**Mini RC quadcopter with ring guards, and its two-stick remote**

**Who and why**
- Beginners from about eight years up, who fly in living rooms and hit the walls. Sold boxed in drug stores.
- 200,000 sets a year, tooled and assembled by us on our toy lines with small bench tools.

**The aircraft**
- Palm-sized: at most 105 mm across either way and 35 mm high; at most 32 g ready to fly.
- 7 minutes (0.12 h) of ordinary flight at 3.7 V and 7.4 W.
- Full-throttle lift of at least 1.3 times its weight.
- Holds its height by itself; starts, lands and flips at a button.
- Blades guarded against walls and furniture all round.
- Survives falls of 1 m onto a hard floor.
- A jammed rotor must not overheat anything.
- Status lights visible from above.
- Retail chains choose an accent colour; changing it must touch one piece only.

**Battery and spares**
- The battery comes out without tools and charges on our bought USB lead: 4.2 V, 300 mA, two-pin BT2.0 plug, 2.0 mm pitch.
- It must stay in through a crash.
- Children change propellers with their fingers.

**The remote**
- At most 115 x 75 x 50 mm with its sticks, and 100 g with its cells.
- Left stick: throttle and yaw. Right stick: pitch and roll. Buttons for power, start/landing, speed and flip.
- Runs on AAA cells (IEC R03, up to 10.5 x 44.5 mm). A cell put in backwards must do no harm.
- The battery cover opens only with a tool, and none of its fastening may get lost.
- Reach of 40 m in the licence-free 2.4 GHz band.

**Environment**
- Dry rooms, and gardens on calm days.

# The design

## What seven minutes and 32 grams ask for

At 7.4 W and 3.7 V the aircraft draws 2 A. For 0.12 h that is 0.24 Ah, so I take a 300 mAh lithium polymer pouch of 7 x 20 x 33.5 mm and 7.5 g, which keeps a fifth in reserve at that draw. The charging lead fixes its voltage and plug.

I expect 28 g in all, so each rotor carries 7 g in a hover. At the 32 g limit, a lift of 1.3 times the weight needs 10.4 g a rotor. Flight loads on the plastic are tiny. A 1 m fall, at 0.028 kg x 9.81 x 1 m = 0.27 J, governs the frame.

## Four rotors round one cell

| Question | Option | Verdict |
|---|---|---|
| Rotor size | Four touching 52.5 mm rings fill the 105 mm span | The gap between them takes a circle of about 22 mm. The cell's diagonal is 39 mm, so it would lie in the airflow |
| | 38 mm rings on a 56 mm square | Chosen: the cell lies clear of all four rings |
| Drive | Geared motors | A gear pair and a second shaft with bearings at each corner |
| | Brushless motors | Six switches a motor, 24 in all, on a board 20.6 mm wide |
| | Coreless brushed motors, direct | Chosen: one switch each; the brushes wear |
| Guards | Separate clip-on rings | Adds joints where the knocks land |
| | Rings moulded with the frame | Chosen |
| Remote supply | Two AAA cells | 3.0 V when fresh leaves nothing for a diode and a 3.0 V regulator |
| | Three AAA cells | Chosen: 4.5 V |

The span is 2 x (28 + 19) = 94 mm and the height 31.7 mm.

## Lift from a 32 mm propeller

The motor is a bought 6 x 15 mm can with a 0.8 mm shaft in two sintered bushes. It gives 0.55 mN m an amp, less 0.12 A for friction. At full throttle I expect 0.82 A, so (0.82 - 0.12) x 0.55 = 0.39 mN m at about 41,000 rpm. With a thrust coefficient of 0.17, lift is 0.17 x 1.2 kg/m³ x (683/s)² x (0.0324 m)⁴ = 0.105 N, say 10.5 g a rotor. Four give 42 g: 1.5 times 28 g, or 1.3 times the 32 g limit. The coefficient is at the hopeful end of what such blades reach, so first samples need a thrust test.

Front right and rear left turn anticlockwise, the other two clockwise. Speed differences between pairs then give pitch, roll and yaw without any further mechanism.

## A frame that takes the knocks

Tub, arms, motor pods, spokes and rings are one polypropylene moulding, because PP bends where ABS would crack. The mould opens along the motor axes, so bores, rings and battery bay all draw that way.

- **Rings:** 2.8 mm tall, flared at the lip, about 1.2 mm clear of the blade tips.
- **Pods:** 8.6 mm across. They are also the feet. The 5.9 mm bore grips the 6 mm can, and a ledge holds the can 2.6 mm off the floor.
- **Arms:** 2.9 mm wide and 2.2 mm deep, with a 1.4 mm groove below for two 0.55 mm leads. The leads enter through a side notch, where only one wall carries the arm. I swell that wall to 1.35 mm.

## Holding the cell without a screw

The cell slides in from the tail against two stop walls. Behind it stands a square hook, 2.2 mm high, on a sprung finger of the bay floor. The bay is 7.8 mm high, so with the 7 mm cell against the roof 1.4 mm of hook still catches. By a hand estimate it holds about 20 N, some 270 times the cell's weight. Pressing the finger's ramp frees it.

## Electronics and leads

The flight board is 0.8 mm FR4, held by two screws over the bay. It carries processor, radio, gyro, barometer, four motor switches, and a resettable fuse and a diode for each motor. Open-cell foam under the upper shell covers the barometer against propeller wash. Each motor's leads leave the can's lower end, rise in the pod's duct, pass under the arm and end in a keyed two-way plug. All four sockets have the same pin-out. A slider under the right wing works the board's power switch.

In a hover each motor takes 0.59 A. If that current stopped with each pulse, the cell would have to supply all of it: 2.4 A with the electronics' 0.04 A. So a 1 A Schottky diode lies across each motor and its fuse, and the switches pulse 200,000 times a second. The current then runs on between pulses in any winding above 3 µH; I expect 4 µH. A hover takes 0.55 mV s x 3,500/s = 1.93 V for the speed and 0.59 A x 1.05 ohm = 0.62 V for the resistance, 2.55 V in all. With 0.4 V across the diode and 3.4 V left at the loaded cell, each switch is on for (2.55 + 0.4) / (3.4 + 0.4) = 0.78 of the time, and the cell supplies 4 x 0.78 x 0.59 + 0.04 = 1.9 A.

## Colour and light on top

The accent colour sits in a separate ABS canopy, heat-staked by four pegs to the grey upper shell. A smoked polycarbonate window in it passes the lamps' light. The nose piece closes the front of the bay and carries a blank box.

## The remote

One board carries both bought stick modules, 52 mm apart, four tactile switches, and six contact plates that hang into the cells' hold. That saves all battery wiring. The three minus plates carry springs of 1.43 N/mm, 8 mm long when free. The plates stand 49.2 mm apart, so a 43.5 mm cell gets 1.43 x (8 - 5.7) = 3.3 N and a 44.5 mm cell 4.7 N. Ribs beside each plus plate stop a reversed cell before it touches. The antenna is a quarter wave, about 31 mm, standing clear of the board.

## Pieces and how they are made

At 200,000 sets a year every plastic piece earns its own mould.

| Piece | Material | Process and what it asks |
|---|---|---|
| Frame | PP | Injection moulded; tall shut-off edges lean 3° |
| Upper shell, canopy, nose, slider | ABS | Injection moulded; one side pin in the nose's mould |
| Window | PC, smoked | Injection moulded; gated on a pad underneath |
| Propellers, two of each hand | PA6 | Injection moulded; a cavity for each hand |
| Remote halves, door, caps, buttons | ABS | Injection moulded; slides only for the stick caps |
| Flight and transmitter boards | FR4 | Etched, placed, reflowed; parts with legs are soldered afterwards |
| Barometer foam | Open-cell foam | Die-cut |
| Cell contacts | Brass C260, nickel-plated | Blanked flat in one stroke |
| Cell springs | Spring steel, nickel-plated | Coiled |

Motors, diodes, switches, stick modules, connectors, screws and cells are bought.

## Assembly and service

Press the motors into the pods and lay their leads under the arms. Screw down the board, plug in the motors, drop in the slider and screw on the nose. The upper shell, with canopy, window and foam already on it, closes with two screws from below. Propellers and cell go on last. In the remote, the complete board goes into the lower half with two screws. The upper half follows with four screws from below, then cells and door. Apart from the boards' placing and reflow, all this is work for small bench tools; the time a set takes must still be worked out.

Propellers should pull off by hand: only 1.3 mm of the bore is tight. Two screws open the aircraft.

## Check against the brief

| Target | Verdict |
|---|---|
| Aircraft 105 mm, 35 mm | Met: 94 mm, 31.7 mm |
| Aircraft 32 g | To be tested: 28 g estimated |
| 7 minutes at 7.4 W | To be tested: 7.4 W uses 0.24 of 0.30 Ah. Without diodes and fast pulses a steady hover would take 2.4 A or 2.4 x 3.7 = 8.9 W, and use 0.29 Ah; with them I estimate 1.9 A or 1.9 x 3.7 = 7.0 W, and 0.23 Ah. The draw must be measured before release, as it hangs on the winding's inductance |
| Lift 1.3 times weight | To be tested: 1.5 estimated, but about 1.2 if the blades do poorly, which must then be reshaped. The sum takes 3.7 V, so a nearly flat cell must be tried too |
| Height hold, start, landing, flip | To be tested: sensors and buttons are there; the rest is firmware |
| Blades guarded all round | Met against walls and upright furniture: the rings reach 19 mm from each axis, the blades 16.2 mm. From above and below the rings are open, and a table's edge or a child's finger can reach the blades. Box and leaflet must carry a printed warning to keep fingers, hair and eyes away from them, and a test must show that a blade at full speed does not break skin; failing that, the rings need bars across them |
| 1 m falls | To be tested: a hard crash may whiten or bend an arm at its notch; if one stays bent, the 1.35 mm wall there must grow |
| Jammed rotor | Not met yet, and to be tested: it draws 3.1 to 3.5 A through a 3 A plug until its fuse opens. Below hover throttle it may stay under the 2.2 A that surely open the fuse, with up to 2.2² x 0.8 = 3.9 W in its winding. That warms the 1.75 g motor by some 5 °C a second, and only the firmware's cut after a crash stops it. The board needs a current-sensing cut-off for each motor, which isn't in the design yet, and the test must cover that too |
| Lights from above | To be tested: the board's lamps shine through the smoked window, but their brightness is unproven |
| Accent colour in one piece | Met: the canopy |
| Battery out without tools, on our lead | Met: a finger frees the latch, the BT2.0 plug has the lead's 2.0 mm pitch, and 300 mA charges 300 mAh at 1C |
| Battery stays in | To be tested: its tail stands about 2 mm out of the bay; if knocks dent the pouch there, the bay must be lengthened |
| Propellers changed by fingers | To be tested: about 20 N estimated |
| Remote 115 x 75 x 50 mm | Met: about 103 x 67 x 42 mm, and 43 mm high with a stick tilted |
| Remote 100 g | To be tested: 90 g estimated |
| Two sticks, four buttons | Met; a diagonal push stops at about 28°, short of full travel on both axes |
| AAA cells, reversal safe | Met: 10.5 x 44.5 mm cells fit the 10.8 mm pitch and the 49.2 mm between plates; ribs hold a reversed cell 0.6 mm off, backed by a guard diode |
| Cover needs a tool, keeps its screw | Met: necked screw, its 2 mm thread behind a 1.7 mm hole |
| 40 m reach | To be tested, at a power that the licence-free 2.4 GHz band allows |
| Dry rooms, calm gardens | To be tested outdoors: the motors' tops are open to dust |

design.py (build123d, millimetres) builds the pieces and their assembly, and ends with product, the parts list, where each made piece names the folder of its shop programs. Its other words: bodies: what moves as one, the first standing still; joins: how the copies of a body hold; joints: a tree, each at 0 in the pose drawn; holds_by: the pair that keeps a setting, or hand, or load; stops: copies that meet at the end of a range; cables: drawn only; order: each copy with the way it comes from, and how far; show: about six seconds of the product at work; beside: lies by the product; yearly: how many are made in a year; spec: the ratings, loads, sizes and flows of such a product; turn: leaves its place by turning; drives: what moves each axis; balances: it walks, flies, swims or balances. Part 1 of 2:

FILE: design.py
"""Palm-sized toy quadcopter with ring guards, and its two-stick remote. The nose points to -y."""

import functools
import math

from build123d import *


# ---------------------------------------------------------------- sizes of the aircraft
ROTOR_AT = 28  # each rotor axis from the middle, along x and along y
ARM_ANGLE = 20  # the arms from the x axis; the two spokes follow at 120 deg
DRAFT = 0.75
SHUT_OFF = 3  # the lean of an opening's edges where the mould's halves shut on each other
WALL = 0.8  # frame, PP
THIN = 0.75  # least wall of PP: rings, channels, ducts
SHELL_WALL = 0.95  # ABS
PARTING_Z = 21.2  # the frame's parting, through the lips of the rings

# guard ring, its inner and outer face as (r, z) from the lip down to the foot of the tabs
RING_R, RING_TOP, RING_BOTTOM, TAB_BOTTOM = 19, 21.5, 18.7, 13.4
RING_INSIDE = [(18.45, RING_TOP), (17.35, 20.3), (16.9, RING_BOTTOM), (16.62, TAB_BOTTOM)]
RING_OUTSIDE = [(RING_R, 20.9), (18.1, 19.95), (17.72, RING_BOTTOM), (17.44, TAB_BOTTOM)]
TAB_TOP_W, TAB_FOOT_W, TAB_ROOT_R, TAB_CORNER_R = 8.1, 5.9, 1.6, 0.9
ARM_TOP, ARM_BOTTOM, ARM_W, SPOKE_W = 15.8, 13.6, 2.9, 2.5
KNEE_L = 1.1  # the rib that braces a tab on its spoke
CHANNEL_W = ARM_W - 2 * THIN  # the leads' way under each arm
CLIP_FROM, CLIP_TO, CLIP_R = 6.6, 7.8, 0.4  # the notch through which the leads are laid under the arm
CHEEK_W, CHEEK_FROM, CHEEK_TO, CHEEK_RUN = 1.35, 6.1, 9.3, 1.3  # the wall that carries the arm past the notch swells to this width
HEEL = 1.4  # the blend under that wall, into the duct
ARM_SLOT_AT, ARM_SLOT_L, LUG_L = 13.1, 3.9, 1.8
GUSSET_TO = 20.2  # where the arm enters the tub
POD_R, POD_TOP, FOOT_R = 4.3, 16.9, 1.8
POD_SLOT_W, POD_SLOT_TOP, POD_SLOT_ANGLES = 1.6, 9.5, (50, 135, 225, 310)
FOOT_HOLE_R, FOOT_ROOM_R, POD_SLOT_FROM = 1, 1.7, 2.85
DUCT_TO = 5.6

# coreless motor 6 x 15
MOTOR_D, MOTOR_L, MOTOR_TOP, SHAFT_D, SHAFT_OUT = 6, 15, 17.6, 0.8, 5
MOTOR_SEAT = MOTOR_TOP - MOTOR_L
POD_BORE, POD_RIB_W = MOTOR_D - 0.1, 0.9  # the can is gripped twice: at the ledge, and by a rib over each slot

# propeller
HUB_D, HUB_Z, HUB_H, HUB_BORE, HUB_VENT = 3.8, 18.3, 6, SHAFT_D - 0.03, 0.5
HUB_GRIP = MOTOR_TOP + SHAFT_OUT - HUB_Z  # the bore ends on the shaft's tip, which keeps the hub off the motor
HUB_TIGHT_L, HUB_GUIDE = 1.3, SHAFT_D + 0.01  # only the bore's end is tight, so that fingers pull the propeller off (about 20 N)
BLADE_ROOT_R, BLADE_WIDEST_R, BLADE_TIP_R = 0.9, 12.5, 16.2
ROOT_CHORD, WIDEST_CHORD, BLADE_PITCH, CAMBER = 2.6, 6.5, 15, 0.06
BLADE_ROOT_Z, BLADE_TIP_Z = 2.7, 3  # the chord's middle, above the hub's foot
BLADE_T, BLADE_EDGE = 0.74, 0.38

# the frame's tub: rim, tray and battery bay
RIM_TOP, TRAY_Z, BAY_Z, CHIN_Z = 21.4, TAB_BOTTOM, 4.8, 17.8
TUB_X, TUB_Y, WAIST_R = 11.65, 28, 19.5
BAY_Y, BAY_MOUTH_Y = 17.3, 15.4  # the bay's front end and its open rear end
TUB_RIB_Y, TUB_RIB_W, TUB_RIB_OUT = -9.2, 1, 0.7  # an upright rib on each side
NICK_Y, NICK_W, NICK_TOP = 9.7, 1.1, 6.7  # a nick in each lower edge
GATE_AT, GATE_PAD_D = (13.9, 0), 2.2  # on the left wing of the rim
CHIN_ROOT_X, CHIN_TIP_X, CHIN_Y = 7.4, 4.8, 33.3
TONGUE_X, TRAY_Y = 4.7, 23
TONGUE = [(3, 13), (TONGUE_X, 16.5), (TONGUE_X, TRAY_Y), (TUB_X, TRAY_Y)]  # edge of the tray's floor, which holds the cell down
BAY_NOTCH_X, BAY_NOTCH_Y = 5.3, 12.4  # a nail in the front notch pushes the cell out
CELL_W, CELL_L, CELL_H = 20, 33.5, 7  # lithium polymer pouch 702032 with its protection board
CELL_STOP_Y, CELL_STOP_H, CELL_POCKET = -16.4, CELL_H, 34.3  # the pocket takes cells of 33 to 34
CELL_Y = CELL_STOP_Y + CELL_POCKET / 2
LATCH_X, LATCH_ROOT_Y, LATCH_T, LATCH_SLIT, LATCH_CLEAR = 9.6, -3, 1.4, 1.1, 0.6  # the sprung finger in the bay's floor
HOOK_H, HOOK_CREST, HOOK_RAMP = 2.2, 1.1, 3.4  # its square hook; the ramp behind it leads the cell in, and is pressed down to free it
HOOK_Y = CELL_STOP_Y + CELL_POCKET
LATCH_TIP_Y = HOOK_Y + HOOK_CREST + HOOK_RAMP
CELL_Z = BAY_Z + WALL
SCREW_D, SCREW_L, PILOT_D, CLEAR_D, BOSS_D = 1.4, 4, 1.1, 1.6, 3
SHELL_SCREW_Y, BOARD_SCREW_Y, NOSE_SCREW_Y = 30.7, 15, -21.3
BEAM_Y, BEAM_T, RIB_X, RIB_TOP = 18, 1.1, 4.2, 17.6  # these carry the flight board

# upper shell; a quarter of its plan as (x, y, corner radius)
SHELL_PLAN = [(0, 35.7, 40), (8.7, 34.8, 5), (9.4, 24.2, 17), (13.2, 16.6, 4), (13.6, 12, 2.5), (17.3, 7.5, 6)]
SKIRT_Z, HOOD_Z, HOOD_X, SKIRT_DRAFT = RIM_TOP - WALL, 18.6, 5.2, 2
EAR_Z, EAR_Y = 17.8, 4.4  # the tab that hangs from each wing
RING_NOTCH_Y = (15.4, 31.6)
CROWN_Z, SHELL_SLOPE = 26.4, 20
END_RECESS, END_RECESS_SLOPE = [(4.2, 23), (5.1, 34)], 27  # the recesses' floors fall more steeply than the top
SIDE_RECESS, SIDE_RECESS_SLOPE = [(9, 9.4), (15.5, 5.9)], 33
RECESS_Z, RECESS_BEVEL, RECESS_FROM = 24.6, 40, 0.9  # their plans hold at this height; they run out this far from the canopy
SEAT_Z, OPENING_W, OPENING_L = 25.7, 19, 35  # the canopy's seat
PEG_X, PEG_Y, PEG_D, PEG_HEAD_D, PEG_HEAD_H, PEG_HEAD_SLOPE = 4.5, 20.5, 1.4, 2.4, 0.6, 25

# canopy and window; rows: width, length, height
CANOPY = [(22.8, 52.4, 26.5), (19.9, 47.4, 28.1), (16, 40, 29.7), (11.8, 31.2, 30.8)]
CANOPY_DROP = 1.3  # the wall, measured upright
WINDOW_W, WINDOW_L, WINDOW_Z, WINDOW_EDGE, WINDOW_CROWN = 10.8, 30, 29.8, 1.05, 0.8
WINDOW_GATE_Y, WINDOW_PAD_D = 13.1, 1.8  # the pad on which it is gated, over the canopy's opening

# nose with the blank camera box
NOSE_Y, NOSE_X, NOSE_ROOT_X, NOSE_WALL = -24.3, 9.1, 11.2, 1.05
BOX_W, BOX_H, BOX_Z, BOX_Y, BOX_RECESS = 11.2, 7.6, 7.1, -27.5, 0.5
NOSE_SEAM_X, NOSE_SEAM_W, NOSE_SEAM_DEPTH = 7.5, 0.5, 0.12

# flight board and what stands on it
BOARD_Z, BOARD_T = 19, 0.8
BOARD_TOP = BOARD_Z + BOARD_T
BOARD_PLAN = [(3.5, -25.5), (6.4, -22), (6.4, -19), (10.3, -16.3), (10.3, 16.3), (6.4, 19), (6.4, 25.5)]
MOTOR_SOCKET_X, MOTOR_SOCKET_Y = 6.9, 13.6
CELL_SOCKET_Y = 22.4
MOTOR_PITCH, MOTOR_SOCKET, MOTOR_SOCKET_OFF, MOTOR_PLUG_TOP = 1.2, (4.2, 4.5, 1.4), 0.27, 1.55  # Molex Pico-EZmate, two ways; it is mated from above
LEAD_D, LEAD_Z = 0.55, 0.95  # 28 AWG, and the height at which it leaves its plug
DIODE_X, DIODE = 3.1, (1.6, 2.7, 1.2)  # SOD-123, between each motor's socket and the board's screw
CELL_PITCH, CELL_PIN_HOLE, CELL_SOCKET, CELL_PLUG_TOP = 2, 1.2, (6.2, 3.8, 5.2), 9  # BT2.0, two pins of 1 mm
ANTENNA_AT, ANTENNA_HOLE = (-4.9, -19.8), 0.6
SWITCH_BODY, SWITCH_KNOB = (2.6, 6.7, 1.4), (1.5, 1.3, 0.8)  # slide switch PCM12
SWITCH_X, SWITCH_Y, SWITCH_TRAVEL, SWITCH_PEG_PITCH, SWITCH_PEG_HOLE = -7.4, -2, 1.5, 3, 0.9
BAROMETER_AT, FOAM_SIDE, FOAM_T = (5.3, 6.8), 5, 5  # the foam hangs from the upper shell; the sensor presses 0.95 into its bare face
SLIDER_X, SLIDER_L, SLIDER_T, FORK_PLAY, SLIDER_OVERRUN = -13.9, 10, 1.1, 0.1, 0.5
KEEL_W, KEEL_L, KEEL_PLAY, NUB_L, NUB_Z = 1.8, 9.4, 0.2, 3, 15.2  # the keel guides the slider in the rim's slot
KEEPER_Y, KEEPER_T = 3.6, 0.95  # the ribs under the shell's wings

CORNERS = {"front right": (-1, -1), "front left": (1, -1), "rear left": (1, 1), "rear right": (-1, 1)}
BLADE_ANGLES = {"front right": -47, "front left": 57, "rear left": -48, "rear right": 47}

# ---------------------------------------------------------------- sizes of the remote, about the point between its sticks
REMOTE_AT, REMOTE_TURN = (-97, -53), -36
GRIP = [(0, 22.5), (12, 22.5), (23, 22.2), (31, 20.2), (38.5, 15.2), (44, 7.5), (48.3, -3), (50.8, -14), (51.3, -23), (49.3, -31.5),
        (44, -38.5), (37, -42.3), (30, -43.2), (24, -41.2), (19, -37), (14, -33.4), (7, -32), (0, -31.8)]  # right half of the seam
GRIP_WALL, SEAM_Z, BELLY_ROUND = 1.5, 17, 7
STICK_X, DECK_R, DECK_FOOT_R, DECK_FOOT_Z, DECK_TOP = 26, 15.3, 17, 32.5, 34  # the raised deck round the sticks
DECK_ROUND = 1.2
FACET_X, FACET_R, FACET_Y, FACET_Z, FACET_SLOPE = 14, 16, -31.7, 19, 27  # the bevel between the grips: its arch, the arch's crown at that height, and its lean
WELL_R, WELL_RIM_R, WELL_DEPTH = 9, 11.3, 0.8
CAP_D, CAP_NECK_D, CAP_SKIRT_R, CAP_FROM, CAP_TOP, STICK_TILT = 15, 6.4, 12.4, 15.6, 18.6, 23  # heights above the stick's pivot
CAP_SKIRT_ANGLE = 66  # the skirt's rim from the stick's axis: it passes over the shoulder switch when the stick is pushed forward and outward
TICK_R, TICK_L, TICK_W, TICK_STEP, TICKS = 5.45, 0.9, 0.4, 8, 5  # four groups of grip ribs in the cap's dish
LEVER_D, LEVER_FLATS, LEVER_TOP, PIVOT_H, STICK_BODY, GIMBAL_R, GIMBAL_L, BARREL_R = 4, 3, 14.5, 6.5, 13, 3.9, 10, 2.6
STICK_LUGS, STICK_LUG_HOLE = (12.4, 10), 1.5
KEY_X, KEY_Y, KEY_L, KEY_W, KEY_Z, KEY_TOP, KEY_PLAY = 25, -23, 11, 5.4, 27, 32.6, 0.35
DIMPLE_L, DIMPLE_W, DIMPLE_DEPTH = 7.5, 2.4, 0.25
LAMP_AT, LAMP_HOLE = (14, -24), 1.5
SHOULDER_AT, SHOULDER_ANGLE, SHOULDER_L, SHOULDER_H, SHOULDER_OUT, SHOULDER_IN = (32, 19.8), 27, 15.5, 5.2, 2.3, 5.3
FLANGE_W, FLANGE_T, LUG_OUT, LUG_W = 0.7, 1.05, 1, 3  # these keep the buttons in
TX_Z, TX_T = 15.3, 1.6  # transmitter board
TX_TOP = TX_Z + TX_T
TX_PLAN = [(28, -28), (32, -24), (41, -21), (41, 6), (35, 13.3), (26, 17.7), (20, 17.7), (18, 11.5)]
SHOULDER_Z = TX_TOP + 3.1
STEM_TIGHT, CLICK = 0.05, 0.25
KEY_CASE, KEY_SWITCH_H, KEY_STEM_D = (6, 6, 3.5), 14, (3.5, 3)  # tactile switch 6 x 6 x 14: its plunger tapers from root to tip
SIDE_STEM_D, SHOULDER_STEM_IN = (2.5, 2.5), 5.7  # tactile switch 4.5 x 4.5
TX_ANTENNA_AT, TX_ANTENNA_RISE, TX_ANTENNA_RUN = (9.5, 8), 10, 22  # a quarter wave at 2.4 GHz, clear of the board's copper
AAA_D, AAA_L, AAA_PITCH, AAA_Y, AAA_Z = 10.3, 44.3, 10.8, -4.5, 7  # three IEC R03 cells
HOLD_X, HOLD_Y, HOLD_TOP, HOLD_WALL = 24.4, 16.5, 12.5, 1.2  # the cells' hold
SADDLE_X, SADDLE_T, SADDLE_Z, SADDLE_TIP_W, SADDLE_ROOT_W = 12, 1, 9.2, 1, 5  # the teeth between the cells
GUARD_OUT, GUARD_W = 0.6, 1.6  # ribs that stand before each plus contact and pass only a cell's pip
SIGN_L, SIGN_W, SIGN_DEPTH = 16, 5, 0.2  # each cell's outline, sunk in the hold's roof
DOOR_X, DOOR_Y, DOOR_END_Y, DOOR_SCREW_X, DOOR_TAB_Y, DOOR_TAB_W, DOOR_CUP_D, DOOR_CUP_H = (-26.3, 35), 17.7, 6, 30.5, AAA_PITCH / 2, 3.4, 6.6, 3.2
DOOR_SCREW_L, DOOR_SCREW_NECK, DOOR_HOLE = 10, 5.7, 1.7  # the screw's thread is driven through the door once, and then stays behind it
TOWERS, TX_SCREWS = [(-38, -31), (38, -31), (-11, 16.3), (11, 16.3)], [(-36, -16), (36, -16)]
TX_POSTS, TX_POST_D = [(x * side, y) for x, y in ((31, 2.5), (24, -25.5)) for side in (-1, 1)], 2.4  # under the sticks and the face buttons, clear of the door's tabs
FEED_AT, FEED_D = (0, 15), 2.4  # the post inside the upper half on whose free end it is gated
GRIP_SCREW_D, GRIP_PILOT_D, GRIP_CLEAR_D, GRIP_BOSS_D, GRIP_HEAD_D = 2, 1.6, 2.3, 4.2, 4.4
CONTACT_X, CONTACT_T, CONTACT_W, CONTACT_Z = 24.6, 0.3, 6, 3.9  # the plates' faces and lower edges
LEG_W, LEG_L, LEG_PITCH, LEG_HOLE = 0.8, 2, 3, 1
CONTACT_RELIEF = 1.1  # the plate's shoulders fall away from the board, so that it seats only between its legs, on its own copper
SPRING_D, SPRING_WIRE, SPRING_COILS, SPRING_FREE = 5.5, 0.5, 3.5, 8  # 1.4 N/mm: 3.3 N on the shortest cell (43.5), 4.7 N on the longest (44.5)
SPRING_L = 2 * CONTACT_X - AAA_L


# ---------------------------------------------------------------- shared sketches
ON_FLOOR = (Align.CENTER, Align.CENTER, Align.MIN)
tan = lambda degrees: math.tan(math.radians(degrees))
level = Plane.XY.offset


def outline(points):
    """A polygon through points (x, y) or (x, y, corner radius)."""
    at, corners = [Vector(p[:2]) for p in points], []
    for k, (_, _, *radius) in enumerate(points):
        back, ahead = (at[k - 1] - at[k]).normalized(), (at[(k + 1) % len(at)] - at[k]).normalized()
        r, half = sum(radius), math.radians(back.get_angle(ahead)) / 2
        reach, depth = r / math.tan(half), r / math.sin(half) - r
        corners.append([at[k] + back * reach, at[k] + (back + ahead).normalized() * depth, at[k] + ahead * reach] if r else [at[k]])
    with BuildSketch() as sketch:
        with BuildLine():
            for before, corner in zip(corners[-1:] + corners, corners):
                Line(before[-1], corner[0])
                if len(corner) == 3:
                    ThreePointArc(*corner)
        make_face()
    return sketch.face()


def both_sides(half):
    """The points of a plan's right half, followed by those of its left half."""
    return [*half, *[(-x, *rest) for x, *rest in reversed(half) if x]]


def both_ends(quarter):
    """The points of a plan's rear left quarter, followed by those of its front left quarter."""
    return [*quarter, *[(x, -y, *rest) for x, y, *rest in reversed(quarter) if y]]


def oval(width, length):
    """A round-ended plan along y."""
    with BuildSketch() as sketch:
        SlotOverall(length, width, rotation=90)
    return sketch.face()


def rectangle(x0, x1, y0, y1, r=0):
    return outline([(x0, y0, r), (x1, y0, r), (x1, y1, r), (x0, y1, r)])


def inset(face, by):
    return Face(face.outer_wire().offset_2d(-by, kind=Kind.INTERSECTION)) if by else face


def prism(face, z0, z1, draft=0):
    """A plan drawn from z0 to z1; with draft it narrows toward z1."""
    face = face if (face.normal_at().Z > 0) == (z1 > z0) else -face
    with BuildPart() as part:
        extrude(Pos(Z=z0) * face, abs(z1 - z0), taper=draft)
    return part.part


def turned(points, arc=360):
    """A section of points (r, z) or (r, z, corner radius), revolved about z."""
    with BuildPart() as part:
        revolve(Plane.XZ * outline(points), Axis.Z, arc)
    return part.part


def post(d, z0, z1, draft=DRAFT):
    """A round boss, peg or core pin, d across at z0, narrowing toward z1."""
    return turned([(0, z0), (d / 2, z0), (d / 2 - abs(z1 - z0) * tan(draft), z1), (0, z1)])


def pilot(d, z0, z1):
    """A cored hole that opens at z0 with a lead-in."""
    lead = math.copysign(0.25, z1 - z0)
    return turned([(0, z0), (d / 2 + 0.2, z0), (d / 2, z0 + lead), (d / 2 - abs(z1 - z0) * tan(0.6), z1), (0, z1)])


def at_each_rotor(shape):
    """A shape drawn about a rotor's axis with the arm along +x, set on all four corners."""
    first = shape.moved(Location((-ROTOR_AT, -ROTOR_AT, 0), (0, 0, ARM_ANGLE)))
    front = [first, first.mirror(Plane.YZ)]
    return [*front, *[one.mirror(Plane.XZ) for one in front]]


# ---------------------------------------------------------------- frame
def ring_sector():
    """A third of a guard ring, with its tab on +x."""
    with BuildPart() as sector:
        with BuildSketch(Plane.XZ.rotated((0, 0, -60))):
            with BuildLine():
                ThreePointArc(*RING_INSIDE[:3])
                Polyline(*RING_INSIDE[2:], *RING_OUTSIDE[:1:-1])
                ThreePointArc(*RING_OUTSIDE[2::-1])
                Polyline(RING_OUTSIDE[0], (RING_R, RING_TOP), RING_INSIDE[0])
            make_face()
        revolve(axis=Axis.Z, revolution_arc=120)
        tab = [(TAB_FOOT_W / 2, TAB_BOTTOM, TAB_CORNER_R), (TAB_TOP_W / 2, RING_BOTTOM, TAB_ROOT_R), (RING_R, RING_BOTTOM), (RING_R, RING_TOP + 1)]
        extrude(Plane.YZ * outline(both_sides(tab)), RING_R + 1, mode=Mode.INTERSECT)
    return sector.part


def channel(width, r0, r1, z0=TAB_BOTTOM - 1):
    """The groove under an arm or spoke."""
    return prism(rectangle(r0, r1, -width / 2, width / 2), z0, ARM_TOP - THIN)


def lead_notch():
    """The leads' open way from the duct, and the side notch through which they are laid under the arm."""
    face = ARM_W / 2 - CHEEK_W
    plan = [(0, CHANNEL_W / 2), (CHEEK_FROM - CHEEK_RUN, CHANNEL_W / 2, 1), (CHEEK_FROM, face, 1), (CLIP_TO, face, CLIP_R), (CLIP_TO, -ARM_W),
            (CLIP_FROM, -ARM_W), (CLIP_FROM, -CHANNEL_W / 2), (0, -CHANNEL_W / 2)]
    return prism(outline(plan), ARM_BOTTOM, POD_TOP + 1)


def lead_groove(to):
    """The leads' groove under an arm. Beside the cheek they lie one over the other."""
    start, face = CLIP_TO - CLIP_R - 0.1, ARM_W / 2 - CHEEK_W
    plan = [(start, face), (CHEEK_TO, face, 1), (CHEEK_TO + CHEEK_RUN, CHANNEL_W / 2, 1), (to, CHANNEL_W / 2), (to, -CHANNEL_W / 2), (start, -CHANNEL_W / 2)]
    return prism(outline(plan), TAB_BOTTOM - 1, ARM_TOP - THIN)


def spoke_groove():
    return channel(SPOKE_W - 2 * THIN, POD_R + 0.3, RING_INSIDE[3][0] - 0.4)


def arm_slot():
    """The slot through which the mould forms the lug that keeps the leads in."""
    return prism(Pos(ARM_SLOT_AT, 0) * oval(CHANNEL_W, ARM_SLOT_L).rotate(Axis.Z, 90), ARM_BOTTOM, ARM_TOP + 1)


def pod_slot():
    """A slot in the pod's wall. Its mouth is straight; toward the motor its edges lean, as the mould shuts there."""
    bore, kink_z, sections = POD_BORE / 2 + 0.1, MOTOR_SEAT - 0.2, []
    for z in (-1, kink_z, POD_SLOT_TOP):
        mouth = POD_SLOT_W / 2 + (POD_SLOT_TOP - z) * tan(0.6)
        narrower = max(z - kink_z, 0) * (tan(SHUT_OFF) - tan(0.6))
        at = lambda r: (r, mouth - narrower * (POD_R - r) / (POD_R - bore))
        floor = POD_SLOT_FROM - (POD_SLOT_TOP - max(z, kink_z)) * tan(SHUT_OFF) - max(kink_z - z, 0) * tan(0.6)
        sections.append(Pos(Z=z) * outline(both_ends([at(floor), at(POD_R + 0.2)])))
    with BuildPart() as slot:
        loft(sections, ruled=True)
    return slot.part


def pod_room():
    """The motor's bore with its lead-in, ribs and ledge, and the duct in which the leads rise."""
    r = POD_BORE / 2
    with BuildPart() as room:
        add(turned([(0, WALL), (FOOT_ROOM_R - 0.1, WALL, 0.4), (FOOT_ROOM_R, MOTOR_SEAT), (r, MOTOR_SEAT),
                    (r + (MOTOR_L - 1) * tan(DRAFT), POD_TOP - 0.25), (r + 0.35, POD_TOP), (r + 0.35, RING_TOP), (0, RING_TOP)]))
        add(prism(rectangle(0, DUCT_TO - THIN, -CHANNEL_W / 2, CHANNEL_W / 2), ARM_BOTTOM, WALL, 0.6))
        rib = prism(rectangle(r, r + 0.6, -POD_RIB_W / 2, POD_RIB_W / 2), POD_SLOT_TOP, POD_TOP - 0.8, 0.6)
        add([rib.rotate(Axis.Z, angle) for angle in POD_SLOT_ANGLES], mode=Mode.SUBTRACT)
    return room.part


@functools.cache
def guard():
    """One corner of the frame: ring, two spokes, arm and motor pod."""
    tab_r = RING_INSIDE[3][0] + 0.4
    with BuildPart() as pod:
        add(turned([(0, 0), (POD_R - ARM_BOTTOM * tan(DRAFT), 0, FOOT_R), (POD_R, ARM_BOTTOM), (POD_R - 0.1, POD_TOP, 0.5), (0, POD_TOP)]))
        with BuildPart() as duct:
            add(prism(rectangle(0, DUCT_TO + 0.1, -ARM_W / 2, ARM_W / 2), ARM_BOTTOM, 0.1, 0.6))
            fillet(duct.edges().filter_by(Axis.Y).group_by(Axis.Z)[0].sort_by(Axis.X)[-1], FOOT_R - 0.5)
        for angle in POD_SLOT_ANGLES:
            add(pod_slot().rotate(Axis.Z, angle), mode=Mode.SUBTRACT)
        Cylinder(FOOT_HOLE_R, MOTOR_SEAT, align=ON_FLOOR, mode=Mode.SUBTRACT)
    with BuildPart() as corner:
        with PolarLocations(0, 3):
            add(ring_sector())
        add(pod.part)
        knee = outline([(tab_r, ARM_TOP), (tab_r, RING_BOTTOM - 0.1), (RING_INSIDE[2][0] - 0.15, RING_BOTTOM - 0.1), (RING_INSIDE[2][0] - KNEE_L, ARM_TOP)])
        for angle in (120, 240):
            extrude((Plane.XZ * knee).rotate(Axis.Z, angle), SPOKE_W / 2, both=True)
            add(prism(rectangle(POD_R - 1, tab_r, -SPOKE_W / 2, SPOKE_W / 2), ARM_BOTTOM, ARM_TOP).rotate(Axis.Z, angle))
            add(spoke_groove().rotate(Axis.Z, angle), mode=Mode.SUBTRACT)
        add(prism(rectangle(POD_R - 1, tab_r, -ARM_W / 2, ARM_W / 2), ARM_BOTTOM, ARM_TOP))
        heel = outline([(DUCT_TO - 0.2, ARM_BOTTOM - HEEL), (DUCT_TO + 0.3, ARM_BOTTOM - 0.3, 1), (DUCT_TO + HEEL, ARM_BOTTOM), (DUCT_TO - 0.2, ARM_BOTTOM)])
        extrude(Plane.XZ.offset(0.03 - ARM_W / 2) * heel, CHEEK_W - 0.25, dir=(0, -1, 0))
        # gusset from the inner tab to the tub, and the web that ties the ring's lip to the rim
        with BuildPart():
            add(turned([(tab_r, TAB_BOTTOM), (GUSSET_TO + 2, TAB_BOTTOM), (GUSSET_TO + 2, PARTING_Z), (RING_R - 0.3, PARTING_Z), (17.7, 20.1), (tab_r + 0.1, RING_BOTTOM)]))
            add(prism(rectangle(tab_r - 1, GUSSET_TO, -ARM_W / 2 - 0.1, ARM_W / 2 + 0.1), RIM_TOP, TAB_BOTTOM - 1, 0.6), mode=Mode.INTERSECT)
        add(turned([(RING_R - 0.4, SKIRT_Z), (GUSSET_TO, SKIRT_Z), (GUSSET_TO, RIM_TOP), (RING_R - 0.2, RIM_TOP)], 38).rotate(Axis.Z, -26))
        add(pod_room(), mode=Mode.SUBTRACT)
        # the leads' way: over the duct, through the side notch, under the arm and behind the lug
        add(lead_notch(), mode=Mode.SUBTRACT)
        add(lead_groove(GUSSET_TO + 1), mode=Mode.SUBTRACT)
        add(arm_slot(), mode=Mode.SUBTRACT)
        add(prism(rectangle(ARM_SLOT_AT - LUG_L / 2, ARM_SLOT_AT + LUG_L / 2, 0, ARM_W / 2), ARM_BOTTOM, ARM_BOTTOM + 0.7))
    return corner.part


def tub_plan(by=0):
    """The tub at its rim: a rectangle, waisted for the four rings."""
    with BuildSketch() as plan:
        Rectangle(2 * (TUB_X - by), 2 * (TUB_Y - by))
        with GridLocations(2 * ROTOR_AT, 2 * ROTOR_AT, 2, 2):
            Circle(WAIST_R + by, mode=Mode.SUBTRACT)
    return plan.face()


def bay_span():
    """The length that the battery bay takes below the tray. The mould shuts across its mouth."""
    depth = TRAY_Z - BAY_Z + 1
    with BuildPart() as span:
        side = outline([(-BAY_Y, TRAY_Z), (-BAY_Y + depth * tan(DRAFT), TRAY_Z - depth), (BAY_MOUTH_Y - depth * tan(SHUT_OFF), TRAY_Z - depth), (BAY_MOUTH_Y, TRAY_Z)])
        extrude(Plane.YZ * side, 2 * TUB_X, both=True)
    return span.part


def chin_plan():
    return outline(both_sides([(CHIN_ROOT_X, TUB_Y - 2), (CHIN_ROOT_X, CHIN_Y - 3.5, 2), (CHIN_TIP_X, CHIN_Y, 2)]))


def chin_room():
    return prism(inset(chin_plan(), WALL), RIM_TOP, CHIN_Z + WALL, 3)


def bay_notch(top):
    """The gap in the bay's floor and between its stop walls, under a tongue of the tray."""
    return prism(rectangle(-BAY_NOTCH_X, BAY_NOTCH_X, BAY_NOTCH_Y, TUB_Y, 1), BAY_Z, top, SHUT_OFF)


def latch_lane():
    """The strip in which the cell's latch lies. It narrows with the tub, so that the mould reaches it from above."""
    with BuildPart() as lane:
        add(prism(rectangle(BAY_NOTCH_X, LATCH_X, -BAY_Y, TRAY_Y), 0, TRAY_Z))
        add(prism(tub_plan(WALL + LATCH_CLEAR), 0, TRAY_Z), mode=Mode.INTERSECT)
    return lane.part


def latch_profile():
    """A finger in the bay's floor, thickened downward, with a square hook behind the cell; seen from the side."""
    under = CELL_Z - LATCH_T
    return Plane.YZ * outline([(LATCH_ROOT_Y - 6, CELL_Z), (HOOK_Y, CELL_Z), (HOOK_Y, CELL_Z + HOOK_H, 0.3), (HOOK_Y + HOOK_CREST, CELL_Z + HOOK_H, 1), (LATCH_TIP_Y, CELL_Z),
                               (LATCH_TIP_Y, CELL_Z - WALL), (LATCH_TIP_Y - 1, CELL_Z - WALL), (HOOK_Y + HOOK_CREST, under), (LATCH_ROOT_Y - 2, under), (LATCH_ROOT_Y - 6, BAY_Z)])


def cell_latch():
    with BuildPart() as latch:
        extrude(latch_profile(), TUB_X, both=True)
        add(latch_lane(), mode=Mode.INTERSECT)
    return latch.part


def nicks():
    nick = prism(rectangle(TUB_X - WALL - 0.3, TUB_X + 1, NICK_Y - NICK_W / 2, NICK_Y + NICK_W / 2), BAY_Z - 1, NICK_TOP)
    return [nick, nick.mirror(Plane.YZ)]


def board_support():
    """At one end of the tray: two ribs that carry the screw's boss and a beam under the board, each tied to its side wall."""
    half = THIN / 2 + 0.05
    rib = outline([(0.6, BOARD_SCREW_Y - 0.2), (RIB_X + half, BEAM_Y - 0.3), (RIB_X + half, TRAY_Y), (TUB_X, TRAY_Y), (TUB_X, TRAY_Y + BEAM_T), (RIB_X + half, TRAY_Y + BEAM_T),
                   (RIB_X + half, TUB_Y - 0.4), (RIB_X - half, TUB_Y - 0.4), (RIB_X - half, BEAM_Y + 0.1), (0.6, BOARD_SCREW_Y + 0.9)])
    with BuildPart() as support:
        add(prism(rib, TRAY_Z + WALL, RIB_TOP, 0.6))
        mirror(about=Plane.YZ)
        add(prism(rectangle(-TONGUE_X, TONGUE_X, BEAM_Y - BEAM_T / 2, BEAM_Y + BEAM_T / 2), TRAY_Z + WALL, BOARD_Z, 0.6))
        add(prism(tub_plan(WALL / 2), RIM_TOP, TRAY_Z, DRAFT), mode=Mode.INTERSECT)
    return support.part


def shell_plan(by=0):
    return inset(outline(both_sides(both_ends(SHELL_PLAN))), by)


@functools.cache
def make_frame():
    floor_top = TRAY_Z + WALL
    with BuildPart() as frame:
        # tub: the tray between the rings, and the battery bay below it
        add(prism(tub_plan(), RIM_TOP, BAY_Z, DRAFT))
        with BuildPart(mode=Mode.SUBTRACT):
            add(prism(rectangle(-TUB_Y, TUB_Y, -2 * TUB_Y, 2 * TUB_Y), 0, TRAY_Z))
            add(bay_span(), mode=Mode.SUBTRACT)
        with Locations((-TUB_X, TUB_RIB_Y), (TUB_X, TUB_RIB_Y)):
            add(prism(rectangle(-TUB_RIB_OUT, TUB_RIB_OUT, -TUB_RIB_W / 2 - 0.15, TUB_RIB_W / 2 + 0.15), SKIRT_Z, BAY_Z, 0.6))
        # rim, inside the upper shell's skirt, with a chin under nose and tail
        add(prism(shell_plan(SHELL_WALL + 0.15), SKIRT_Z, RIM_TOP))
        add(Pos(GATE_AT) * post(GATE_PAD_D, RIM_TOP, RING_TOP))
        for turn in (0, 180):
            add(prism(chin_plan(), SKIRT_Z, CHIN_Z, 3).rotate(Axis.Z, turn))
            add(chin_room().rotate(Axis.Z, turn), mode=Mode.SUBTRACT)
        with BuildPart(mode=Mode.SUBTRACT):
            add(prism(tub_plan(WALL), RIM_TOP, CELL_Z, DRAFT))
            for turn in (0, 180):  # the tray's floors stay
                add(prism(outline(both_sides([*TONGUE, (TUB_X, TUB_Y)])), TRAY_Z, floor_top).rotate(Axis.Z, turn), mode=Mode.SUBTRACT)
        add(at_each_rotor(channel(CHANNEL_W, RING_R - 1, GUSSET_TO + 1.5)), mode=Mode.SUBTRACT)
        # the bay's floor: two stop walls in front of the cell, end notches, and the latch between its slits
        add(nicks(), mode=Mode.SUBTRACT)
        bay_end = BAY_Y - (TRAY_Z - CELL_Z) * tan(DRAFT)
        lean = CELL_STOP_H * tan(DRAFT)
        stop = outline([(-bay_end, CELL_Z), (-bay_end - lean, CELL_Z + CELL_STOP_H), (CELL_STOP_Y - lean, CELL_Z + CELL_STOP_H), (CELL_STOP_Y, CELL_Z)])
        extrude(Plane.YZ * stop, TUB_X - WALL / 2, both=True)
        for turn in (0, 180):
            add(bay_notch(TRAY_Z - 0.1).rotate(Axis.Z, turn), mode=Mode.SUBTRACT)
        add(prism(rectangle(BAY_NOTCH_X - LATCH_SLIT, LATCH_X + LATCH_SLIT - 0.1, LATCH_ROOT_Y, BAY_Y + 1, 0.5), BAY_Z - 1, CELL_Z + 0.1), mode=Mode.SUBTRACT)
        add(cell_latch())
        # bosses and holes for the screws, the window for the cell's plug, the slot for the power slider
        with PolarLocations(0, 2):
            add(board_support())
        with Locations(*BOARD_SCREWS):
            add(post(BOSS_D, floor_top, BOARD_Z))
            add(pilot(PILOT_D, BOARD_Z, floor_top + 0.5), mode=Mode.SUBTRACT)
        with Locations((0, NOSE_SCREW_Y, 0)):
            add(post(BOSS_D, floor_top, TRAY_Z + SCREW_L + 0.5))
            add(pilot(PILOT_D, TRAY_Z, TRAY_Z + SCREW_L - 0.3), mode=Mode.SUBTRACT)
        with Locations((0, -SHELL_SCREW_Y, CHIN_Z), (0, SHELL_SCREW_Y, CHIN_Z)):
            Cylinder(CLEAR_D / 2, WALL, align=ON_FLOOR, mode=Mode.SUBTRACT)
        add(prism(rectangle(-3.6, 3.6, CELL_SOCKET_Y - 2.8, CELL_SOCKET_Y + 2.8, 0.5), TRAY_Z, floor_top), mode=Mode.SUBTRACT)
        with Locations((SLIDER_X, 0, SKIRT_Z)):
            Box(KEEL_W + KEEL_PLAY, KEEL_L + SWITCH_TRAVEL + 2 * SLIDER_OVERRUN, WALL, align=ON_FLOOR, mode=Mode.SUBTRACT)
        add(at_each_rotor(guard()))
    return frame.part


# ---------------------------------------------------------------- covers
def roof(drop=0, slope=SHELL_SLOPE):
    """All that lies under a top that falls away from the canopy's edge, lowered by drop."""
    width, length, _ = CANOPY[0]
    run = (CROWN_Z - drop - HOOD_Z + 2) / tan(slope)
    return prism(oval(width + 2 * run, length + 2 * run), HOOD_Z - 2, CROWN_Z - drop, 90 - slope)


def recesses(wall=0):
    """The four bevelled recesses in the top; with wall, together with the plastic round them."""
    end = outline(both_sides([END_RECESS[0], (*END_RECESS[1], 3)]))
    side = outline(both_ends([SIDE_RECESS[0], (*SIDE_RECESS[1], 3.5)]))
    cut, rise = [], CROWN_Z + 0.5 - RECESS_Z
    for plan, slope in ((end, END_RECESS_SLOPE), (side, SIDE_RECESS_SLOPE)):
        with BuildPart() as recess:
            add(prism(inset(plan, -wall / math.cos(math.radians(RECESS_BEVEL)) - rise * tan(RECESS_BEVEL)), RECESS_Z + rise, RECESS_Z - 2 - wall, RECESS_BEVEL))
            add(roof(wall / math.cos(math.radians(slope)) - RECESS_FROM * (tan(slope) - tan(SHELL_SLOPE)), slope), mode=Mode.SUBTRACT)
        cut += [recess.part, recess.part.rotate(Axis.Z, 180)]
    return cut


def shell_body(by=0, drop=0):
    """The upper shell's solid shape, by inside its skirt and drop under its top."""
    with BuildPart() as body:
        add(prism(shell_plan(by - (SKIRT_Z - HOOD_Z + 1) * tan(SKIRT_DRAFT)), HOOD_Z - 1, CROWN_Z + 1, SKIRT_DRAFT))
        add(roof(drop), mode=Mode.INTERSECT)
    return body.part


def under_skirt():
    """What lies under the skirt's lower edge: it drops at the ears, nose and tail, and rises over the rings."""
    with BuildPart() as under:
        add(prism(rectangle(-60, 60, -60, 60), 0, SKIRT_Z))
        add(prism(rectangle(-65, 65, -EAR_Y, EAR_Y), SKIRT_Z, EAR_Z, 3), mode=Mode.SUBTRACT)
        for turn in (0, 180):
            add(prism(rectangle(-HOOD_X, HOOD_X, CHIN_Y - 1, 65), SKIRT_Z, HOOD_Z, 3).rotate(Axis.Z, turn), mode=Mode.SUBTRACT)
            add(prism(rectangle(-59, 59, *RING_NOTCH_Y), SKIRT_Z, RING_TOP + 0.15, 3).rotate(Axis.Z, turn))
    return under.part


PEGS = [(x, y, 0) for x in (-PEG_X, PEG_X) for y in (-PEG_Y, PEG_Y)]
DECK_Z = SEAT_Z - SHELL_WALL


@functools.cache
def make_upper_shell():
    width, length, _ = CANOPY[0]
    drop = SHELL_WALL / math.cos(math.radians(SHELL_SLOPE))
    with BuildPart() as shell:
        add(shell_body())
        skirt = [f for f in shell.faces() if abs(f.normal_at().Z) < 0.1]
        fillet([e for f in skirt for e in f.edges() if e.bounding_box().min.Z > SKIRT_Z], 0.4)
        with BuildPart(mode=Mode.SUBTRACT):  # the room inside, which steps down under the recesses and the canopy's seat
            add(shell_body(SHELL_WALL, drop))
            add(prism(oval(width + 2.2, length + 2.2), DECK_Z, CROWN_Z + 1), mode=Mode.SUBTRACT)
            add(recesses(SHELL_WALL), mode=Mode.SUBTRACT)
        add(under_skirt(), mode=Mode.SUBTRACT)
        with Locations((0, -SHELL_SCREW_Y, 0), (0, SHELL_SCREW_Y, 0)):
            add(post(BOSS_D + 0.1, RECESS_Z - 0.6, CHIN_Z + WALL))
            add(pilot(PILOT_D, CHIN_Z + WALL, CHIN_Z + SCREW_L + 0.8), mode=Mode.SUBTRACT)
        with BuildPart():  # ribs under the wings: the right ones keep the power slider down, the left ones stand on the rim
            for side, foot in ((-1, RIM_TOP + SLIDER_T + 0.15), (1, RIM_TOP)):
                with Locations((side * -SLIDER_X, 0)), GridLocations(0, 2 * KEEPER_Y, 1, 2):
                    add(prism(rectangle(-2.8, 2.8, -KEEPER_T / 2, KEEPER_T / 2), SEAT_Z - 0.3, foot, DRAFT))
            add(roof(drop / 2), mode=Mode.INTERSECT)
        add(recesses(), mode=Mode.SUBTRACT)
        add(prism(oval(width + 0.3, length + 0.3), SEAT_Z, CROWN_Z + 1), mode=Mode.SUBTRACT)
        with BuildPart(mode=Mode.SUBTRACT):  # the opening under the window leaves a tongue, which carries the barometer's foam
            add(prism(rectangle(-OPENING_W / 2, OPENING_W / 2, -OPENING_L / 2, OPENING_L / 2, 3), DECK_Z - 1, SEAT_Z))
            with Locations(BAROMETER_AT):
                reach = FOAM_SIDE / 2 + 0.3
                add(prism(rectangle(-reach, OPENING_W / 2, -reach, reach, 0.8), DECK_Z - 1, SEAT_Z), mode=Mode.SUBTRACT)
        with Locations(*PEGS):
            add(post(PEG_D + 0.15, SEAT_Z, DECK_Z, 0), mode=Mode.SUBTRACT)
    return shell.part


def dome(drop=0):
    with BuildPart() as part:
        loft([Pos(Z=z - drop) * oval(width, length) for width, length, z in CANOPY])
    return part.part


def canopy(peg_length):
    """The canopy with straight pegs that stand peg_length under its edge."""
    width, length, edge_z = CANOPY[0]
    with BuildPart() as part:
        add(dome())
        add(prism(oval(width, length), SEAT_Z, edge_z))
        with BuildPart(mode=Mode.SUBTRACT):
            add(dome(CANOPY_DROP))
            add(prism(oval(width - 2 * SHELL_WALL, length - 2 * SHELL_WALL), SEAT_Z - 0.1, WINDOW_Z - SHELL_WALL), mode=Mode.INTERSECT)
        add(prism(oval(WINDOW_W + 0.2, WINDOW_L + 0.2), WINDOW_Z, WINDOW_Z + 2), mode=Mode.SUBTRACT)
        add(prism(oval(WINDOW_W - 2, WINDOW_L - 2), SEAT_Z, WINDOW_Z), mode=Mode.SUBTRACT)
        with Locations(*PEGS):
            add(post(PEG_D + 0.6, 28.2, SEAT_Z))
            add(post(PEG_D, SEAT_Z, SEAT_Z - peg_length, 0))
    return part.part


@functools.cache
def make_canopy():
    with BuildPart() as part:
        add(canopy(SHELL_WALL))
        with Locations(*PEGS):  # the pegs' heads, heat-staked under the upper shell's deck
            add(post(PEG_HEAD_D, DECK_Z, DECK_Z - PEG_HEAD_H, PEG_HEAD_SLOPE))
    return part.part


def crown(drop=0):
    """The window's curved top: a barrel with ball ends."""
    r = ((WINDOW_W / 2) ** 2 + WINDOW_CROWN**2) / (2 * WINDOW_CROWN)
    half = (WINDOW_L - WINDOW_W) / 2
    with BuildPart() as part:
        with BuildSketch(level(WINDOW_Z + WINDOW_EDGE + WINDOW_CROWN - r - drop)):
            SlotCenterToCenter(2 * half, 2 * r, rotation=90)
            split(bisect_by=Plane.YZ)
        revolve(axis=Axis((0, 0, WINDOW_Z + WINDOW_EDGE + WINDOW_CROWN - r - drop), (0, 1, 0)))
    return part.part


@functools.cache
def make_window():
    with BuildPart() as window:
        add(prism(oval(WINDOW_W, WINDOW_L), WINDOW_Z, WINDOW_Z + 3))
        add(crown(), mode=Mode.INTERSECT)
        with BuildPart(mode=Mode.SUBTRACT):
            add(prism(oval(WINDOW_W - 2.4, WINDOW_L - 2.4), WINDOW_Z, WINDOW_Z + 3))
            add(crown(WINDOW_EDGE), mode=Mode.INTERSECT)
            add(Pos(Y=WINDOW_GATE_Y) * post(WINDOW_PAD_D, WINDOW_Z + WINDOW_EDGE, WINDOW_Z), mode=Mode.SUBTRACT)
    return window.part


def across(y, half_width, z0, z1, r):
    """A rounded rectangle that stands across the body at y."""
    return Plane.XZ.offset(-y) * rectangle(-half_width, half_width, z0, z1, r)


def nose_body(wall=0):
    """The nose: a shoulder that closes the battery bay, and the box on it."""
    rear, box_z0, box_z1 = -BAY_Y - 0.1 + wall, BOX_Z - BOX_H / 2 + wall, BOX_Z + BOX_H / 2 - wall
    with BuildPart() as body:
        loft([across(rear, NOSE_ROOT_X - wall * 0.8, BAY_Z + wall, TRAY_Z - wall, 1.3 - wall), across(NOSE_Y + wall, NOSE_X - wall * 0.8, BAY_Z + wall + 0.1, TRAY_Z - wall - 0.1, 1.3 - wall)], ruled=True)
        loft([across(rear, BOX_W / 2 + 0.2 - wall, box_z0 - 0.2, box_z1 + 0.2, 1.2 - wall), across(BOX_Y + (wall and wall + BOX_RECESS), BOX_W / 2 - wall, box_z0, box_z1, 1.2 - wall)], ruled=True)
    return body.part


def nose_screw_pin():
    """The screw's hole in the nose's top, and the driver's way through its bottom."""
    return Pos(0, NOSE_SCREW_Y, 0) * turned([(0, 0), (1.7, 0), (1.6, BOX_Z), (1.55, TRAY_Z - NOSE_WALL - 0.1), (CLEAR_D / 2, TRAY_Z - NOSE_WALL - 0.1), (CLEAR_D / 2, TRAY_Z + 1), (0, TRAY_Z + 1)])


@functools.cache
def make_nose():
    with BuildPart() as nose:
        add(nose_body())
        fillet(nose.faces().sort_by(Axis.Y)[0].edges(), 0.3)
        add(nose_body(NOSE_WALL), mode=Mode.SUBTRACT)
        extrude(across(BOX_Y, BOX_W / 2 - 0.8, BOX_Z - BOX_H / 2 + 0.8, BOX_Z + BOX_H / 2 - 0.8, 0.5), -BOX_RECESS, taper=15, mode=Mode.SUBTRACT)
        with Locations((-NOSE_SEAM_X, NOSE_Y), (NOSE_SEAM_X, NOSE_Y)):
            Box(NOSE_SEAM_W, 2 * NOSE_SEAM_DEPTH, TRAY_Z, align=ON_FLOOR, mode=Mode.SUBTRACT)
        add(nose_screw_pin(), mode=Mode.SUBTRACT)
    return nose.part


# ---------------------------------------------------------------- rotor
def blade_row(t):
    """Radius, chord in plan, rise of the leading edge and height of the chord's middle; t runs from 0 at the root to 1 at the tip."""
    r = BLADE_ROOT_R + (BLADE_TIP_R - BLADE_ROOT_R) * math.sin(t * math.pi / 2)
    widening = math.sin(min((r - BLADE_ROOT_R) / (BLADE_WIDEST_R - BLADE_ROOT_R), 1) * math.pi / 2)
    rounding = (1 - (max(r - BLADE_WIDEST_R, 0) / (BLADE_TIP_R - BLADE_WIDEST_R + 0.05)) ** 3) ** 0.25
    chord = (ROOT_CHORD + (WIDEST_CHORD - ROOT_CHORD) * widening) * rounding
    return r, chord, chord * BLADE_PITCH / (2 * math.pi * math.hypot(r, 3)), BLADE_ROOT_Z + (BLADE_TIP_Z - BLADE_ROOT_Z) * r / BLADE_TIP_R


BLADE = [blade_row(k / 20) for k in range(20)]


def blade_line(row, u, lift=0):
    """A point (y, z) of a blade's camber line; u runs from -1 at the trailing edge to 1 at the leading edge."""
    _, chord, rise, middle = row
    return u * chord / 2, middle + u * rise / 2 + CAMBER * chord * (0.5 - u * u) + lift


def blade_section(row):
    face = lambda side: [blade_line(row, u, side * (BLADE_EDGE if u else BLADE_T) / 2) for u in (-1, 0, 1)]
    with BuildSketch() as section:
        with BuildLine():
            ThreePointArc(*face(1))
            Line(face(1)[2], face(-1)[2])
            ThreePointArc(*face(-1)[::-1])
            Line(face(-1)[0], face(1)[0])
        make_face()
    return Plane.YZ.offset(row[0]) * section.face()

@functools.cache
def make_propeller_ccw():
    r = HUB_D / 2
    with BuildPart() as blade:
        loft([blade_section(row) for row in BLADE])
    with BuildPart() as propeller:
        add(turned([(0, 0), (r - 0.06, 0, 0.3), (r, BLADE_ROOT_Z), (r - 0.05, HUB_H, 1.4), (0, HUB_H)]))
        with PolarLocations(0, 2):
            add(blade.part)
        tight_z = HUB_GRIP - HUB_TIGHT_L
        add(turned([(0, 0), (HUB_GUIDE / 2 + 0.25, 0), (HUB_GUIDE / 2, 0.3), (HUB_GUIDE / 2, tight_z - 0.2), (HUB_BORE / 2, tight_z), (HUB_BORE / 2, HUB_GRIP),
                    (HUB_VENT / 2, HUB_GRIP), (HUB_VENT / 2, HUB_H), (0, HUB_H)]), mode=Mode.SUBTRACT)
    return propeller.part


def make_propeller_cw():
    with BuildPart() as propeller:
        add(make_propeller_ccw().mirror(Plane.XZ))
    return propeller.part


def make_motor_case():
    """Shell, rear cap, central tube with its magnet, and two sintered bushes; z = 0 is the top face."""
    r, bush = MOTOR_D / 2, SHAFT_D / 2 + 0.015
    with BuildPart() as case:
        add(turned([(0, -MOTOR_L), (r, -MOTOR_L, 0.3), (r, 0, 0.45), (1.2, 0), (1.2, 0.25), (bush, 0.25), (bush, -1.3), (0.7, -1.3), (0.7, -10), (bush, -10), (bush, -11.2),
                    (1.9, -11.2), (1.9, -2), (1.1, -2), (1.1, -0.5), (r - 0.35, -0.5), (r - 0.35, -14), (0, -14)]))
    return case.part


def make_motor_rotor():
    """Shaft, commutator and cup winding."""
    r = SHAFT_D / 2
    with BuildPart() as rotor:
        add(turned([(0, -13.95), (r, -13.95), (r, -13.6), (0.7, -13.6), (0.7, -12.3), (2.5, -12.3), (2.5, -1.2), (2.05, -1.2), (2.05, -11.6), (0.8, -11.6), (0.8, -11.25),
                    (r, -11.25), (r, SHAFT_OUT - 0.15), (r - 0.15, SHAFT_OUT), (0, SHAFT_OUT)]))
    return rotor.part


# ---------------------------------------------------------------- the aircraft's electrics
MOTOR_SOCKETS = {name: (sx * MOTOR_SOCKET_X, sy * MOTOR_SOCKET_Y) for name, (sx, sy) in CORNERS.items()}
SOCKET_PLACES = [Location((x, y, BOARD_TOP), (0, 0, 180 * (y > 0))) for x, y in MOTOR_SOCKETS.values()]  # each mouth faces its end of the board; pin 1 is the plus on all four
DIODE_PLACES = [Location((sx * DIODE_X, sy * MOTOR_SOCKET_Y, BOARD_TOP)) for sx, sy in CORNERS.values()]
BOARD_SCREWS = [(0, -BOARD_SCREW_Y), (0, BOARD_SCREW_Y)]


def flight_board_plan():
    return outline(both_sides([(x, y, 1) for x, y in BOARD_PLAN]))


def make_flight_board():
    with BuildPart() as board:
        extrude(flight_board_plan(), BOARD_T)
        with Locations(*BOARD_SCREWS):
            Hole(CLEAR_D / 2)
        with Locations((0, CELL_SOCKET_Y)), GridLocations(CELL_PITCH, 0, 2, 1):
            Hole(CELL_PIN_HOLE / 2)
        with Locations((SWITCH_X, SWITCH_Y)), GridLocations(0, SWITCH_PEG_PITCH, 1, 2):
            Hole(SWITCH_PEG_HOLE / 2)
        with Locations(ANTENNA_AT):
            Hole(ANTENNA_HOLE / 2)
    return board.part


def plug_body(size, floor, play=0):
    """The part of a plug that enters its socket, with the rib that keys it."""
    width, depth, height = size
    with BuildPart() as body:
        with Locations((0, 0, floor)):
            Box(width - 1 + play, depth - 1 + play, height, align=ON_FLOOR)
        with Locations((0, depth / 2 - 0.5, floor)):
            Box(1 + play, 1, height, align=ON_FLOOR)
    return body.part


def make_motor_socket():
    """A surface-mounted tray; the leads leave toward -y."""
    with BuildPart() as part, Locations((0, -MOTOR_SOCKET_OFF)):
        Box(*MOTOR_SOCKET, align=ON_FLOOR)
        add(plug_body(MOTOR_SOCKET, MOTOR_PLUG_TOP - MOTOR_SOCKET[2], -0.04), mode=Mode.SUBTRACT)
        with Locations((0, -MOTOR_SOCKET[1] / 2, LEAD_Z - LEAD_D / 2 - 0.05)):
            Box(MOTOR_PITCH + LEAD_D + 0.2, 1.2, MOTOR_SOCKET[2], align=ON_FLOOR, mode=Mode.SUBTRACT)
    return part.part


def make_motor_plug():
    with BuildPart() as part, Locations((0, -MOTOR_SOCKET_OFF)):
        add(plug_body(MOTOR_SOCKET, MOTOR_PLUG_TOP - MOTOR_SOCKET[2]))
    return part.part


def make_motor_diode():
    with BuildPart() as part:
        Box(*DIODE, align=ON_FLOOR)
    return part.part


def make_cell_socket():
    with BuildPart() as part:
        Box(*CELL_SOCKET, align=ON_FLOOR)
        add(plug_body(CELL_SOCKET, 1, -0.04), mode=Mode.SUBTRACT)
        with Locations((0, 0, -BOARD_T - 0.8)), GridLocations(CELL_PITCH, 0, 2, 1):
            Cylinder(CELL_PIN_HOLE / 2 - 0.08, BOARD_T + 0.8, align=ON_FLOOR)
    return part.part


def make_cell_plug():
    width, depth, height = CELL_SOCKET
    with BuildPart() as part:
        add(plug_body(CELL_SOCKET, 1))
        add(prism(rectangle(-width / 2, width / 2, -depth / 2 + 0.5, depth / 2 - 0.5), height + 0.8, CELL_PLUG_TOP))
    return part.part


def make_flight_cell():
    with BuildPart() as cell:
        Box(CELL_W, CELL_L, CELL_H, align=ON_FLOOR)
        fillet(cell.edges().filter_by(Axis.Y), 1)
    return cell.part


def switch_knob(travel=0, play=0):
    """The slide switch's knob with its shoe; with travel and play, the room that it runs in."""
    out, width, thick = SWITCH_KNOB
    depth, _, height = SWITCH_BODY
    with BuildPart() as knob:
        with Locations((-depth / 2 - out, 0, height / 2)):
            Box(out + 1, width + travel + 4 * play, thick + play, align=(Align.MIN, Align.CENTER, Align.CENTER))
        with Locations((0, 0, height / 2)):
            Box(depth - 0.8 + play, 3 + travel, thick + play)
    return knob.part


def make_power_switch():
    with BuildPart() as case:
        Box(*SWITCH_BODY, align=ON_FLOOR)
        add(switch_knob(SWITCH_TRAVEL, 0.08), mode=Mode.SUBTRACT)
        with GridLocations(0, SWITCH_PEG_PITCH, 1, 2):
            add(post(SWITCH_PEG_HOLE - 0.15, 0, -0.5, 0))
    return case.part


def make_power_switch_knob():
    return switch_knob()


def make_power_slider():
    """It lies on the rim, with its keel in the slot, its nub down past the right ear and its fork over the switch's knob; z = 0 is the rim's top."""
    knob_x = SWITCH_X - SWITCH_BODY[0] / 2 - SLIDER_X
    fork_x = (knob_x - SWITCH_KNOB[0] - 0.2, knob_x - 0.3)
    gap = SWITCH_KNOB[1] / 2 + FORK_PLAY
    with BuildPart() as slider:
        add(prism(rectangle(-1.6, fork_x[1], -SLIDER_L / 2, SLIDER_L / 2, 0.5), 0, SLIDER_T))
        add(prism(rectangle(-KEEL_W / 2, KEEL_W / 2, -KEEL_L / 2, KEEL_L / 2), 0, -WALL - 0.3))
        add(prism(rectangle(-KEEL_W / 2, KEEL_W / 2, -NUB_L / 2, NUB_L / 2), -WALL - 0.3, NUB_Z - RIM_TOP, 1))
        chamfer(slider.faces().sort_by(Axis.Z)[0].edges(), 0.3)
        chamfer(slider.edges().filter_by_position(Axis.Z, -WALL - 0.31, -WALL - 0.29).filter_by(lambda edge: abs(edge.center().Y) > KEEL_L / 2 - 0.1), 0.3)
        for side in (-1, 1):
            leg = outline([(side * gap, 0), (side * gap, -1.1), (side * (gap + 0.25), -1.3), (side * (gap + 1), -1.3), (side * (gap + 1), 0)])
            extrude(Pos(Y=SWITCH_Y) * (Plane.YZ.offset(fork_x[0]) * leg), fork_x[1] - fork_x[0], dir=(1, 0, 0))
    return slider.part


def make_barometer_foam():
    with BuildPart() as foam:
        with BuildSketch():
            RectangleRounded(FOAM_SIDE, FOAM_SIDE, 0.5)
        extrude(amount=FOAM_T)
    return foam.part


def tapping_screw(d, length, neck=0):
    """A pan-head screw for plastics with a cross recess; z = 0 is the face under its head. A captive one is necked for a length, and has a blunt tip."""
    shank = [(0.35 * d, -length), (d / 2, 0.2 * d - length), (d / 2, -neck), (0.35 * d, -neck), (0.35 * d, 0)] if neck else [(0.1 * d, -length), (d / 2, 0.8 * d - length), (d / 2, 0)]
    with BuildPart() as screw:
        add(turned([(0, -length), *shank, (0.95 * d, 0), (0.95 * d, 0.8 * d, 0.35 * d), (0, 0.8 * d)]))
        with Locations((0, 0, 0.3 * d)), PolarLocations(0, 2, angular_range=180):
            Box(d, 0.22 * d, d, align=ON_FLOOR, mode=Mode.SUBTRACT)
    return screw.part


def make_screw():
    return tapping_screw(SCREW_D, SCREW_L)


# ---------------------------------------------------------------- remote
def grip_points(by=0):
    """Points all round the remote's seam, by inside it."""
    seam = [Vector(p) for p in both_sides(GRIP)]
    ways = [(seam[(k + 1) % len(seam)] - seam[k - 1]).normalized() for k in range(len(seam))]
    return [p + Vector(way.Y, -way.X) * by for p, way in zip(seam, ways)]


def grip_section(points, z):
    with BuildSketch() as section:
        with BuildLine():
            Spline(*points, periodic=True)
        make_face()
    return Pos(Z=z) * section.face()


def deck_plan(r):
    return oval(2 * r, 2 * (STICK_X + r)).rotate(Axis.Z, 90)
